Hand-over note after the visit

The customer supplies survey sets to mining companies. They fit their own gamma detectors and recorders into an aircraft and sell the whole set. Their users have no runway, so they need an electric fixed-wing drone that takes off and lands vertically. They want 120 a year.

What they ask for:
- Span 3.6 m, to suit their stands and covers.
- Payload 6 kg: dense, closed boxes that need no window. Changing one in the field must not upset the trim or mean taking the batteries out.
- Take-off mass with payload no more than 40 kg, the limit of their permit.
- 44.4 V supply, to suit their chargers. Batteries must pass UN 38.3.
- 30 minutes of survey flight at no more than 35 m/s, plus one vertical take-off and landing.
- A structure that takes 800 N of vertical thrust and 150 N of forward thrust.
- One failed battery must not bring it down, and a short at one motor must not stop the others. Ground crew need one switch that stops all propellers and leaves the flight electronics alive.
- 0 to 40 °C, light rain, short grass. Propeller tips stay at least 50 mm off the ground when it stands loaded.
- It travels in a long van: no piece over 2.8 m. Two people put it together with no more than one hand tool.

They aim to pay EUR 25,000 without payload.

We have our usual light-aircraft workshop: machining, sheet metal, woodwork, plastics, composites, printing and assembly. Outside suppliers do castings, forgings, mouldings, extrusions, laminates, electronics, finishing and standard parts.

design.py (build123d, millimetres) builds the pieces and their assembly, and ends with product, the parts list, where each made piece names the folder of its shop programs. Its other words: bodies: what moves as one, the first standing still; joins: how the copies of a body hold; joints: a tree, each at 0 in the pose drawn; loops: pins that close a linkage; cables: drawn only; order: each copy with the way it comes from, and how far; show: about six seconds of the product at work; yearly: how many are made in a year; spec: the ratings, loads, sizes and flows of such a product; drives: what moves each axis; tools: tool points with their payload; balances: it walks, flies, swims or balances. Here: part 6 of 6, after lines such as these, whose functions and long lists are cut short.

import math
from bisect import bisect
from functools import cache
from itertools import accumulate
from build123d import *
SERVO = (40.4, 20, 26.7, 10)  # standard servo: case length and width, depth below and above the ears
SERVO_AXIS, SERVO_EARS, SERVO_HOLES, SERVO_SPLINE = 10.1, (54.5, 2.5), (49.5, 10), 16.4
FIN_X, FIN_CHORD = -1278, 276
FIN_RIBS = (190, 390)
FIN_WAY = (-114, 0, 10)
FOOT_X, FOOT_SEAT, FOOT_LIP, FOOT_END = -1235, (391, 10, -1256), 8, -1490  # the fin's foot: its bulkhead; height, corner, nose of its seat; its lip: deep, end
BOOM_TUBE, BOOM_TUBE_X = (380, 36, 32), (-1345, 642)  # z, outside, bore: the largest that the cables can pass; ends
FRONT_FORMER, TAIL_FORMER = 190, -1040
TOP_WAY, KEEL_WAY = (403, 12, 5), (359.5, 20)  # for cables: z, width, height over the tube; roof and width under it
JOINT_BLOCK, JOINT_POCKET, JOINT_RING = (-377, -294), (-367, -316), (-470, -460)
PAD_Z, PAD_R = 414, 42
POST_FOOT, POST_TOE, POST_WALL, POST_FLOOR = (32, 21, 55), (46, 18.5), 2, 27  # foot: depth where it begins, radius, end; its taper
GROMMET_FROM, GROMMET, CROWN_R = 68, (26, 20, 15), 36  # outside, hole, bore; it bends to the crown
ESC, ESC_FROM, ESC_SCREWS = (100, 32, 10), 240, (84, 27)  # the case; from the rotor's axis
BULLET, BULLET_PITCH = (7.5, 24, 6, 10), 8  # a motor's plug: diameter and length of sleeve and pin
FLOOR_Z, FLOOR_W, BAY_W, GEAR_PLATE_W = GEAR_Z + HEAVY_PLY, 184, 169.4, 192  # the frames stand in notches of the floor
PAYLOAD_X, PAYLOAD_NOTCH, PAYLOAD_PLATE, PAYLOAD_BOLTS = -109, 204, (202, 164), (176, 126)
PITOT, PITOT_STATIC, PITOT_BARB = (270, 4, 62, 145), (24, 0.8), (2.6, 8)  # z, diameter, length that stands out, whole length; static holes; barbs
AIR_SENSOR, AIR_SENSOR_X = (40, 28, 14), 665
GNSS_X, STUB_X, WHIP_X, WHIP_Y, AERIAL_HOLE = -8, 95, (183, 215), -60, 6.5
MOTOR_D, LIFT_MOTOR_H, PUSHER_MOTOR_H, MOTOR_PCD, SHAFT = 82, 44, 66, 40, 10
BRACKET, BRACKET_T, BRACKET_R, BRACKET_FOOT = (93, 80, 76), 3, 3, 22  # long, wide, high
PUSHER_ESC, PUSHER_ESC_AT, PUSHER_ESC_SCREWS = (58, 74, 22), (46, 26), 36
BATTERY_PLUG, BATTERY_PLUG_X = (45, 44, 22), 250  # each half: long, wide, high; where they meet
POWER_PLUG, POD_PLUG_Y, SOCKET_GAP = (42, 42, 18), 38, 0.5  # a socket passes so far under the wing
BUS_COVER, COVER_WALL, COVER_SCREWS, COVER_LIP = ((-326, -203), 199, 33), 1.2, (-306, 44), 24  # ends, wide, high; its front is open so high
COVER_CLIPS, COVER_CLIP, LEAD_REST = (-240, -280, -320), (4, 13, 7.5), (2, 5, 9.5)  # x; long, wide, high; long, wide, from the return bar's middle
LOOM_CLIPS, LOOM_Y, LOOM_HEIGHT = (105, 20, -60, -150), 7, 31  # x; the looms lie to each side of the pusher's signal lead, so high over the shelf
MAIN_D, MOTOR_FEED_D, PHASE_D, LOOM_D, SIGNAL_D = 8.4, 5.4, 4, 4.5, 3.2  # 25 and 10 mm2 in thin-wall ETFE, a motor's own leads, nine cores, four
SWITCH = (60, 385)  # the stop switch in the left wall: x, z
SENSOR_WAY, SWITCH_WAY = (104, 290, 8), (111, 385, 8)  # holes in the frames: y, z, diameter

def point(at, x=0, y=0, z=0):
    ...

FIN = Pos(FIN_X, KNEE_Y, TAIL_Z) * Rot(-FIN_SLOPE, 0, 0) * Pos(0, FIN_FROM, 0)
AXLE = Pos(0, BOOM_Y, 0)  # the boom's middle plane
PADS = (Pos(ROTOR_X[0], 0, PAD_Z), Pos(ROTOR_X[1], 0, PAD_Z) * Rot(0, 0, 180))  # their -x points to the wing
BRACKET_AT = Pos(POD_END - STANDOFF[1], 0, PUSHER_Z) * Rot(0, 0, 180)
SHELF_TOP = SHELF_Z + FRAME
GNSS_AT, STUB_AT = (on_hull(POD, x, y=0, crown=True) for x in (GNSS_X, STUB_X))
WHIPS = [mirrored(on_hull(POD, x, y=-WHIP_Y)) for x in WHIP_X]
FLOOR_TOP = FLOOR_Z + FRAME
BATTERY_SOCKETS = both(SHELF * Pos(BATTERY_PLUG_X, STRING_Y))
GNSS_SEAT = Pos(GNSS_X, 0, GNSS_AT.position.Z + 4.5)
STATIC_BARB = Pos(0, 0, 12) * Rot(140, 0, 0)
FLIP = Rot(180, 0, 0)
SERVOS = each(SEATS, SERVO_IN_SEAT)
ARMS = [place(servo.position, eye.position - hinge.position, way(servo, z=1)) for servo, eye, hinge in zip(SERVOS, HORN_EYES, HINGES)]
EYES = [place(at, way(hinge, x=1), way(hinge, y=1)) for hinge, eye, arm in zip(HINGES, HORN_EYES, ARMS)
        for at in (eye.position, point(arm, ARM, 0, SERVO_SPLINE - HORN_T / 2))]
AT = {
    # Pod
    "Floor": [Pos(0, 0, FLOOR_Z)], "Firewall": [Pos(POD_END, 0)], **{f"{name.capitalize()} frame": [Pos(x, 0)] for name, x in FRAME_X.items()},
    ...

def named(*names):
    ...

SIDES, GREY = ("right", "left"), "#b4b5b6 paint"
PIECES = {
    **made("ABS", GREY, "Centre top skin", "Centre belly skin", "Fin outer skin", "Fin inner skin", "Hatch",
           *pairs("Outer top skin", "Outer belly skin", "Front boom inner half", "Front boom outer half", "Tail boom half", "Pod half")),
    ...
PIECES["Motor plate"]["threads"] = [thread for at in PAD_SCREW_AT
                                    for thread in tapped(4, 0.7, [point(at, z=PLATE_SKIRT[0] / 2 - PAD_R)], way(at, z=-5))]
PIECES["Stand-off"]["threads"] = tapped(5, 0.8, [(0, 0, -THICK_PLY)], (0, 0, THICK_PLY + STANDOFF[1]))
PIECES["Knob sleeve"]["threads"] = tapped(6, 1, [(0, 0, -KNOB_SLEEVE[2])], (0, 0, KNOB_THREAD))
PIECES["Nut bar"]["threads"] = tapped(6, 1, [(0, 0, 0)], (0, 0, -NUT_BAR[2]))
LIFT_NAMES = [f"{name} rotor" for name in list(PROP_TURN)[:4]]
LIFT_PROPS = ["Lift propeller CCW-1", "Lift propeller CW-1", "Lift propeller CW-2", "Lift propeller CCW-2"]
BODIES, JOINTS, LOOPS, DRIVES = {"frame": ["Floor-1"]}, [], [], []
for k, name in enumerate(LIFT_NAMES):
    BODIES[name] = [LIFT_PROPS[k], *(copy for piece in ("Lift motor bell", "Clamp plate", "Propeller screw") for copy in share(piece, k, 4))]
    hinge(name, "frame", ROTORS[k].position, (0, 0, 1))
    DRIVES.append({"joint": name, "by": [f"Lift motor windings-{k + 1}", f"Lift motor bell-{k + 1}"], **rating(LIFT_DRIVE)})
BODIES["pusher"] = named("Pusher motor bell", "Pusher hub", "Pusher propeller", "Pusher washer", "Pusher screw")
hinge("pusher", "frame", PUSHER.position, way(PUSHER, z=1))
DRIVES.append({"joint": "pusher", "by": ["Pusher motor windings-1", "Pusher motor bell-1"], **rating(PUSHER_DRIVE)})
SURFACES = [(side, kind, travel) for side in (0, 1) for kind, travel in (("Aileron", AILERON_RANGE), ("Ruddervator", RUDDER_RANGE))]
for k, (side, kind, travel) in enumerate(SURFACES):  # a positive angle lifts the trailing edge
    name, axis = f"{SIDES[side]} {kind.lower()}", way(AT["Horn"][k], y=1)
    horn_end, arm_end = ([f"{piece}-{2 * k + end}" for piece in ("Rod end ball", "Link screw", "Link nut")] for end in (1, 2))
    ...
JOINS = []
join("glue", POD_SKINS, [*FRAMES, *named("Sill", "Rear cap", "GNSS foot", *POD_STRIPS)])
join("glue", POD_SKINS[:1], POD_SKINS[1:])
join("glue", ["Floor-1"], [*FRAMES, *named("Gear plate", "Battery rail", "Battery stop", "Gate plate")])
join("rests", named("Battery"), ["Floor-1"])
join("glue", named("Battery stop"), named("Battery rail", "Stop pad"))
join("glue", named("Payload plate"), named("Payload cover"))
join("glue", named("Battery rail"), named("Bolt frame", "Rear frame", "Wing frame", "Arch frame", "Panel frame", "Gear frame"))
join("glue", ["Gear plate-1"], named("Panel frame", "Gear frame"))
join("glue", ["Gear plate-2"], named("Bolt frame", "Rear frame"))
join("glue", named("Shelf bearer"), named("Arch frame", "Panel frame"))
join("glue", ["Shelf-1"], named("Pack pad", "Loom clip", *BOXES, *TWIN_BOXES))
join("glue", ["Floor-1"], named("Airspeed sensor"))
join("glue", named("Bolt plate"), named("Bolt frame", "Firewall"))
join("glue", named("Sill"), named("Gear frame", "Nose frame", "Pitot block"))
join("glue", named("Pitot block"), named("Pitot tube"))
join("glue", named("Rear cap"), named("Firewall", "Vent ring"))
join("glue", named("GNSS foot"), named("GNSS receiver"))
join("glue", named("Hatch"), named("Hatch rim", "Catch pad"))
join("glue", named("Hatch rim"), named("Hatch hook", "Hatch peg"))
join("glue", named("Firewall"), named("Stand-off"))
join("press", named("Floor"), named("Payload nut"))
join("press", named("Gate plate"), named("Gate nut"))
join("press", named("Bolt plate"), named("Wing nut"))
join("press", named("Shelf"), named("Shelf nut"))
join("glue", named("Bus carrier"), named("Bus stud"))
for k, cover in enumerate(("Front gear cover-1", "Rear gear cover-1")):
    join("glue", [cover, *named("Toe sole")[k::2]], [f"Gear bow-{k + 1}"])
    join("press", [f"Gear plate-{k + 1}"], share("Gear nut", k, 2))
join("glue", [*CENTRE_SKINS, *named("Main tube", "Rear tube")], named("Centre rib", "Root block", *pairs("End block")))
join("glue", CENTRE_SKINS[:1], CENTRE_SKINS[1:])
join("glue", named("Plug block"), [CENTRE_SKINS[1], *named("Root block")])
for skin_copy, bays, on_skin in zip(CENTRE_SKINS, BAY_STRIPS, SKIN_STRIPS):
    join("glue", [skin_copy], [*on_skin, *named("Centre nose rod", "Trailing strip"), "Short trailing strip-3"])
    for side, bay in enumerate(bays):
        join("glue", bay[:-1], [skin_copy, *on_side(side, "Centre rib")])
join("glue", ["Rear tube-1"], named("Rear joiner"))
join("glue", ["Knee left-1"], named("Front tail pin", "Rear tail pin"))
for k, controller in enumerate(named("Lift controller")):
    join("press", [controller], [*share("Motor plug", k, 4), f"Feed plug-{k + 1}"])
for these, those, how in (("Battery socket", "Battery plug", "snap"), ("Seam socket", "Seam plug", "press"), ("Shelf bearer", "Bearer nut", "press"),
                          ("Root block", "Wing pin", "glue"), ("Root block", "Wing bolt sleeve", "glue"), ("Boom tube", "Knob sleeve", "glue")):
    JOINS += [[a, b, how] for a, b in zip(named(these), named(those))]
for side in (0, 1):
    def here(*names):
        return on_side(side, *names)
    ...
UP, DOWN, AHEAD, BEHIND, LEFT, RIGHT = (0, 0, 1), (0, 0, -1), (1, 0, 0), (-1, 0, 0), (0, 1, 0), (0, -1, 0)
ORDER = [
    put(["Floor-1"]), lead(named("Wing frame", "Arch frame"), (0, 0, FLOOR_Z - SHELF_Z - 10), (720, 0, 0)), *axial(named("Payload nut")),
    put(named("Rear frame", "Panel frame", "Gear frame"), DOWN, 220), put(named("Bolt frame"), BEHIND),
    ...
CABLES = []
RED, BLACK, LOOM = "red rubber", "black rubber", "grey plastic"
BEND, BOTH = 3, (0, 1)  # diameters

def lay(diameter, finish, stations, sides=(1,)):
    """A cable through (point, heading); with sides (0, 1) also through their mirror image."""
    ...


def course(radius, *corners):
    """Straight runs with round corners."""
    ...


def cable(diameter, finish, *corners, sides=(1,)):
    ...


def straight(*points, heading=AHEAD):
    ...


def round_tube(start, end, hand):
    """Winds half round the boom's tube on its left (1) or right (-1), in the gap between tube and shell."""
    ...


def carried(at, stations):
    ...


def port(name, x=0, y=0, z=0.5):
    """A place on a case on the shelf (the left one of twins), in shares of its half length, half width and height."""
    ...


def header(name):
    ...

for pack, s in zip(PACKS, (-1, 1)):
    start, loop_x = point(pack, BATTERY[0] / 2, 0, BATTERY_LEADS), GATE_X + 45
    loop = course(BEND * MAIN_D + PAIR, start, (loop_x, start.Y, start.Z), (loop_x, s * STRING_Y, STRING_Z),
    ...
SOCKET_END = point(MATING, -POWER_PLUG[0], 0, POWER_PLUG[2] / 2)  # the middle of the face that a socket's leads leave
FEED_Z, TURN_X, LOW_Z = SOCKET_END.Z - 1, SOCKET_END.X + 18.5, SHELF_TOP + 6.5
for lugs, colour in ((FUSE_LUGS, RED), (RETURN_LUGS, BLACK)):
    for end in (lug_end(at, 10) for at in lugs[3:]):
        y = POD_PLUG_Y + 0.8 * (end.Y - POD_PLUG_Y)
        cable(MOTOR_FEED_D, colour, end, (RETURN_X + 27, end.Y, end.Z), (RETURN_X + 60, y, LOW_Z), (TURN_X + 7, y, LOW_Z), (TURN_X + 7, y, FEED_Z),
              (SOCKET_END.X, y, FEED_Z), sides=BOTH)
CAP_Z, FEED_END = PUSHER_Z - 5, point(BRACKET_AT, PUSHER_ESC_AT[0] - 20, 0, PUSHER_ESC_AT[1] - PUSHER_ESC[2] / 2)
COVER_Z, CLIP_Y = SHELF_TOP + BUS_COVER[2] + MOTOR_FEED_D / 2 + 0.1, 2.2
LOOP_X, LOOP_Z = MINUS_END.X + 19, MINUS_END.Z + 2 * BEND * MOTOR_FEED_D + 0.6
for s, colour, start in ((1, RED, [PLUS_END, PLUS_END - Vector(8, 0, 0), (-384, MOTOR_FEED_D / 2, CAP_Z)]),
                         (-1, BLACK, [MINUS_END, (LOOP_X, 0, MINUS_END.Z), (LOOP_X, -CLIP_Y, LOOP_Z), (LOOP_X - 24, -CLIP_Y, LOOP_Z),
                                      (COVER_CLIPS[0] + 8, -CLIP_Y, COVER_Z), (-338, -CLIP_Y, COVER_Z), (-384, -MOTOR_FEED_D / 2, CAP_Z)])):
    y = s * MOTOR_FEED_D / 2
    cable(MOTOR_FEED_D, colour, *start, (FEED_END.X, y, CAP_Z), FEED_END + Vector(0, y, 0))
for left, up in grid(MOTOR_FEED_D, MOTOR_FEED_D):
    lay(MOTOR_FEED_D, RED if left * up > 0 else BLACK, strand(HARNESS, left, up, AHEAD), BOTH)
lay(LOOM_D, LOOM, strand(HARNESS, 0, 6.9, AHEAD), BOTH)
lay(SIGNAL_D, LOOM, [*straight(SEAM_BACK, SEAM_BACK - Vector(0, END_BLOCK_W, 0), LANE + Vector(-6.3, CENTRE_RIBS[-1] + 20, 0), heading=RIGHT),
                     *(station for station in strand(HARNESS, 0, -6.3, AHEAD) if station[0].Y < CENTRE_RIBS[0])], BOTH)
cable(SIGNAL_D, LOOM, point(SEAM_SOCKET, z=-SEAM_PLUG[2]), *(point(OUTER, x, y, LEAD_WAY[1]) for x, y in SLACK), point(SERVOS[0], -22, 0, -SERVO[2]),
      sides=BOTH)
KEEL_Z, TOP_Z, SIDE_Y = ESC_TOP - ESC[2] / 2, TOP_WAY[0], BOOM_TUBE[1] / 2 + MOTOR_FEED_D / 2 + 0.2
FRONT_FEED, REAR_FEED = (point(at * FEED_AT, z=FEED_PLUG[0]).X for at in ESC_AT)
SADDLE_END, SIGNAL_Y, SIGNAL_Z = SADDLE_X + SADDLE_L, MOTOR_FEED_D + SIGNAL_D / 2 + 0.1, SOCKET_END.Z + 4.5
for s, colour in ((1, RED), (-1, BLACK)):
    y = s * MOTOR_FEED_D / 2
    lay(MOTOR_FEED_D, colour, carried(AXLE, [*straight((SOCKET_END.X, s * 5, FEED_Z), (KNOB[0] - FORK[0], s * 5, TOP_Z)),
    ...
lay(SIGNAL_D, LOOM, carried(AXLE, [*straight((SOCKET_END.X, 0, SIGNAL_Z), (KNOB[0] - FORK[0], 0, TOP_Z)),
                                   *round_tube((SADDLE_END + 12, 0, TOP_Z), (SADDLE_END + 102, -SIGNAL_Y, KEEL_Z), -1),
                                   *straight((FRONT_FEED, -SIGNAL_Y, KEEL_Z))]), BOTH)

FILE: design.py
def signal_aft(s, end):
    """Round the outside of the rear feed's turn, and along the keel beside it."""
    return course(BEND * MOTOR_FEED_D, (SOCKET_END.X, s * 17, SIGNAL_Z), (TURN_X + 5, s * (SIDE_Y + 1), SIGNAL_Z), (TURN_X + 5, s * SIDE_Y, 365),
                  (-150, s * 18, 362), (-200, s * 13, KEEL_Z), (-240, s * (SIGNAL_Y + 0.5), KEEL_Z - 1), (-280, s * SIGNAL_Y, KEEL_Z),
                  (end, s * SIGNAL_Y, KEEL_Z))


lay(SIGNAL_D, LOOM, carried(AXLE, signal_aft(1, REAR_FEED)), BOTH)
UNDER_POST, FOOT_Z, FIN_WAY_X = PAD_Z - POST_FOOT[2] - 4, KEEL_WAY[0] - 3, FIN_X + FIN_WAY[0]
TAIL_RUN = [*signal_aft(-1, JOINT_RING[0] + 8), *round_tube((JOINT_RING[0] - 2, -SIGNAL_Y, KEEL_Z), (REAR_FEED - 20, 0, TOP_Z), -1),
            *round_tube((-680, 0, TOP_Z), (-800, 0, UNDER_POST), -1),
            *straight((TAIL_FORMER, 0, UNDER_POST), (FOOT_X + 40, 0, FOOT_Z), heading=BEHIND)]
FIN_RUN = course(2 * BEND * SIGNAL_D, point(AXLE, FOOT_X, 0, FOOT_Z), point(AXLE, BOOM_TUBE_X[0] - 12, 0, FOOT_Z), point(AXLE, FIN_WAY_X, 0, 385),
                 point(AXLE, FIN_WAY_X, 0, 421), point(FIN, FIN_WAY[0], FIN_RIBS[1] - 15), point(FIN, -84, 335))
lay(SIGNAL_D, LOOM, [*carried(AXLE, TAIL_RUN), *FIN_RUN[:-1],
                     *course(BEND * SIGNAL_D, FIN_RUN[-1][0], point(FIN, -84, 281), point(SERVOS[1], SERVO_AXIS - SERVO[0], 0, -22))[1:]], BOTH)
for pad in PADS:  # the motor's own leads, from their plugs round the tube and out of the grommet
    for k in (-1, 0, 1):
        rise = course(BEND * PHASE_D, (-GROMMET_FROM - 17 - 2 * k, 4.2 * k, TOP_Z - 1), (-GROMMET_FROM - 3, 4.2 * k, TOP_Z - 1),
                      (4 - GROMMET_FROM, 4.2 * k, PAD_Z + 8), (3 - MOTOR_D / 2, 9 * k, PAD_Z + 7))
        plug_end = (ESC[0] / 2 + BULLET[1] - ESC_FROM, -k * BULLET_PITCH, KEEL_Z)
        lay(PHASE_D, BLACK, carried(AXLE * pad * Pos(0, 0, -PAD_Z), [*round_tube(plug_end, tuple(rise[0][0]), -1), *rise[1:]]), BOTH)
for y in (-16, 0, 16):  # the pusher's phase wires arch over its controller
    cable(4.5, "#e0581e plastic", *(point(BRACKET_AT, x, y, z)
                                    for x, z in ((PUSHER_ESC_AT[0] - PUSHER_ESC[0] / 2, 32), (3, 32), (3, 56), (26, 66), (44, 66))))
    cable(4.5, BLACK, *(point(BRACKET_AT, x, y * spread, z)
                        for x, spread, z in ((44, 1, 66), (60, 1, 66), (82, 0.5, 48), (BRACKET[0] + 4, 0.3, MOTOR_D / 2 - 3))))

# The avionics' supplies, as twin leads on both sides
OVER = SHELF_TOP + LOOM_HEIGHT  # the looms' height over the cases
TAP, FUSE_IN = point(BATTERY_SOCKETS[1], -18, -BATTERY_PLUG[1] / 2, 8), port("Avionics fuse", 1)
lay(SIGNAL_D, RED, [(TAP, (-1, -1.5, 0)), (FUSE_IN, BEHIND)], BOTH)
cable(SIGNAL_D, RED, port("Avionics fuse", -1, 0, 0.35), port("Autopilot regulator", 1, 0.45), sides=BOTH)
cable(SIGNAL_D, RED, port("Avionics fuse", -1, 0.4, 0.8), (140, 54, 390), (88, 54, 390), port("Servo regulator", 1, 0.7, 0.7), sides=BOTH)
cable(SIGNAL_D, RED, port("Autopilot regulator", 1, -0.2), (142, 44, 381), (156, 44, 398), (226, 40, 398), (248, 29, 394),
      port("Autopilot", -0.3, 1, 0.7), sides=BOTH)
cable(LOOM_D, RED, port("Servo regulator", 1, -0.7), (120, 30, 390), (160, 32, 390), header("left supply") + Vector(-4, 0, 4), sides=BOTH)
# Signals
cable(SIGNAL_D, LOOM, port("Current sensor", 0.3, -0.7, 1), port("Current sensor", 0.3, -0.7, 1.45), (235, 16, OVER + 4), (250, 16, OVER + 4),
      port("Autopilot", -0.56, 0.7, 1), sides=BOTH)
cable(LOOM_D, LOOM, header("autopilot"), (header("autopilot").X, 0, OVER - 3), (214, 0, OVER - 3), (222, 0, 393), port("Autopilot", -1, 0, 0.72))
cable(LOOM_D, LOOM, header("left"), (header("left").X, header("left").Y, OVER), (LOOM_CLIPS[0] + 12, LOOM_Y, OVER), (LOOM_CLIPS[2] - 12, LOOM_Y, OVER),
      (TURN_X + 10, POD_PLUG_Y, SIGNAL_Z), (SOCKET_END.X, POD_PLUG_Y, SIGNAL_Z), sides=BOTH)

cable(SIGNAL_D, LOOM, header("pusher"), (header("pusher").X, 0, OVER), (LOOM_CLIPS[-1] - 6, 0, OVER), (LOOP_X, 5, OVER + 2),
      (BUS_COVER[0][1] + 4, 5, COVER_Z), (COVER_CLIPS[0] + 8, CLIP_Y, COVER_Z), (-340, CLIP_Y, COVER_Z), (-378, 2, CAP_Z + 12),
      (FEED_END.X + 4, 0, CAP_Z + 10), FEED_END + Vector(4, 0, 0))
cable(SIGNAL_D, LOOM, port("Receiver", 0, 1), port("Autopilot", 0.38, -1, 0.2))
# The radio stop: from the receiver over the autopilot to the relay, and from the relay's two contacts to the stop switch
RELAY_IN = port("Stop relay", -0.5, 0, 1)
cable(SIGNAL_D, LOOM, port("Receiver", 0.85, 0, 1), (310, -44, OVER - 3), (310, 44, OVER - 3), port("Stop relay", 0.85, 0, 1))
cable(SIGNAL_D, RED, (SWITCH[0] + 4, SWITCH_WAY[0], SWITCH[1] + 2.5), (84, 109, 392), (104, 92, OVER - 3), (130, 56, OVER - 3),
      (262, 56, OVER - 3), (RELAY_IN.X, RELAY_IN.Y, OVER - 3), RELAY_IN)
cable(SIGNAL_D, LOOM, port("Telemetry radio", 0.6, -0.7, 1), (80, -12, OVER + 7), (272, -8, OVER + 7), port("Autopilot", 0, -0.35, 1))
cable(SIGNAL_D, BLACK, GNSS_SEAT.position, (GNSS_X, 0, 459), (20, 0, 459), (100, 5, OVER + 14), (286, 5, OVER + 14), port("Autopilot", 0.3, 0.2, 1))
cable(2.5, BLACK, point(STUB_AT, z=-8), (STUB_X, 0, 445), (50, 14, 420), port("Telemetry radio", -0.45, 0.8, 1))
for k, at in enumerate(WHIPS):
    x = at.position.X
    cable(2, BLACK, point(at, z=-8), point(at, z=-16), (x, -98, 238), (x, -113, 300), (x, -113, OVER - 3), (255 + 4 * k, -44 + 8 * (0.5 - k), OVER - 3),
          (255 + 4 * k, -44 + 8 * (0.5 - k), 380), port("Receiver", -1, 0.4 - 0.8 * k))
for z, far in ((-2.5, []), (2.5, [(-10, 106, OVER + 9), (-10, -106, OVER + 9), (-10, -SWITCH_WAY[0], SWITCH[1] + 2.5)])):  # the two enable loops
    s, y, end = -1 if far else 1, SWITCH_WAY[0], port("Contactor", 0.6, 1)
    cable(SIGNAL_D, RED, (SWITCH[0] - 5, y, SWITCH[1] + z), (20, y, SWITCH[1] + 0.7 * z), *[(-10, y, SWITCH[1] + 0.7 * z)] * bool(far), *far,
          (end.X, s * y, SWITCH[1] + z), (end.X, s * end.Y, SWITCH[1] + z))
# Air data: two hoses from the probe, and the sensor's lead along the left wall
PROBE, NOSE_Z = AT["Pitot tube"][0], FLOOR_TOP + AIR_SENSOR[2] / 2
for y, barb, reach in ((6, PROBE * FLIP, PITOT_BARB[1]), (-6, PROBE * STATIC_BARB, PITOT_BARB[1] + 4)):
    cable(4, "clear", point(barb, z=reach), point(barb, z=reach + 12), (AIR_SENSOR_X + 50, y, NOSE_Z), (AIR_SENSOR_X + AIR_SENSOR[0] / 2, y, NOSE_Z))
cable(SIGNAL_D, LOOM, (AIR_SENSOR_X - AIR_SENSOR[0] / 2, 0, NOSE_Z), (630, 0, NOSE_Z), (612, 58, NOSE_Z), (590, 58, NOSE_Z), (470, *SENSOR_WAY[:2]),
      (215, *SENSOR_WAY[:2]), (205, 113, 370), (205, 113, OVER - 3), (300, 16, OVER + 7), port("Autopilot", 0.7, 0.5, 1))

HOVER = {name: 1080 * (1 if "CCW" in prop else -1) for name, prop in zip(LIFT_NAMES, LIFT_PROPS)}
product = {
    "name": "Twin-boom VTOL fixed-wing drone, 3.6 m span", "yearly": 120, "balances": True,
    "pieces": PIECES, "bodies": BODIES, "joins": JOINS, "joints": JOINTS, "loops": LOOPS, "drives": DRIVES, "cables": CABLES, "order": ORDER,
    "tools": [{"on": "Payload plate-1", "at": [PAYLOAD_X, 0, FLOOR_Z], "payload_kg": 6}],
    "show": [{"move": HOVER, "seconds": 2, "steady": True},
             {"move": {**{name: turns * 1.5 for name, turns in HOVER.items()}, "pusher": 720}, "seconds": 1, "steady": True},
             {"move": {"pusher": 1440, "right aileron servo": 22, "left aileron servo": -28, "right ruddervator servo": 25,
                       "left ruddervator servo": -25}, "seconds": 1, "steady": True},
             {"move": {"pusher": 2520, "right aileron servo": -28, "left aileron servo": 22, "right ruddervator servo": -25,
                       "left ruddervator servo": 25}, "seconds": 1.5, "steady": True},
             {"move": {"pusher": 3240, **{f"{SIDES[side]} {kind.lower()} servo": 0 for side, kind, _ in SURFACES}}, "seconds": 1, "steady": True}],
    "spec": {"size": [None, 3600, None], "grams": 34000, "volts": 44.4,
             "loads": [*({"on": copy, "newtons": 200, "way": UP} for copy in named("Motor plate")),
                       {"on": "Pusher bracket-1", "newtons": 150, "way": AHEAD}]},
}
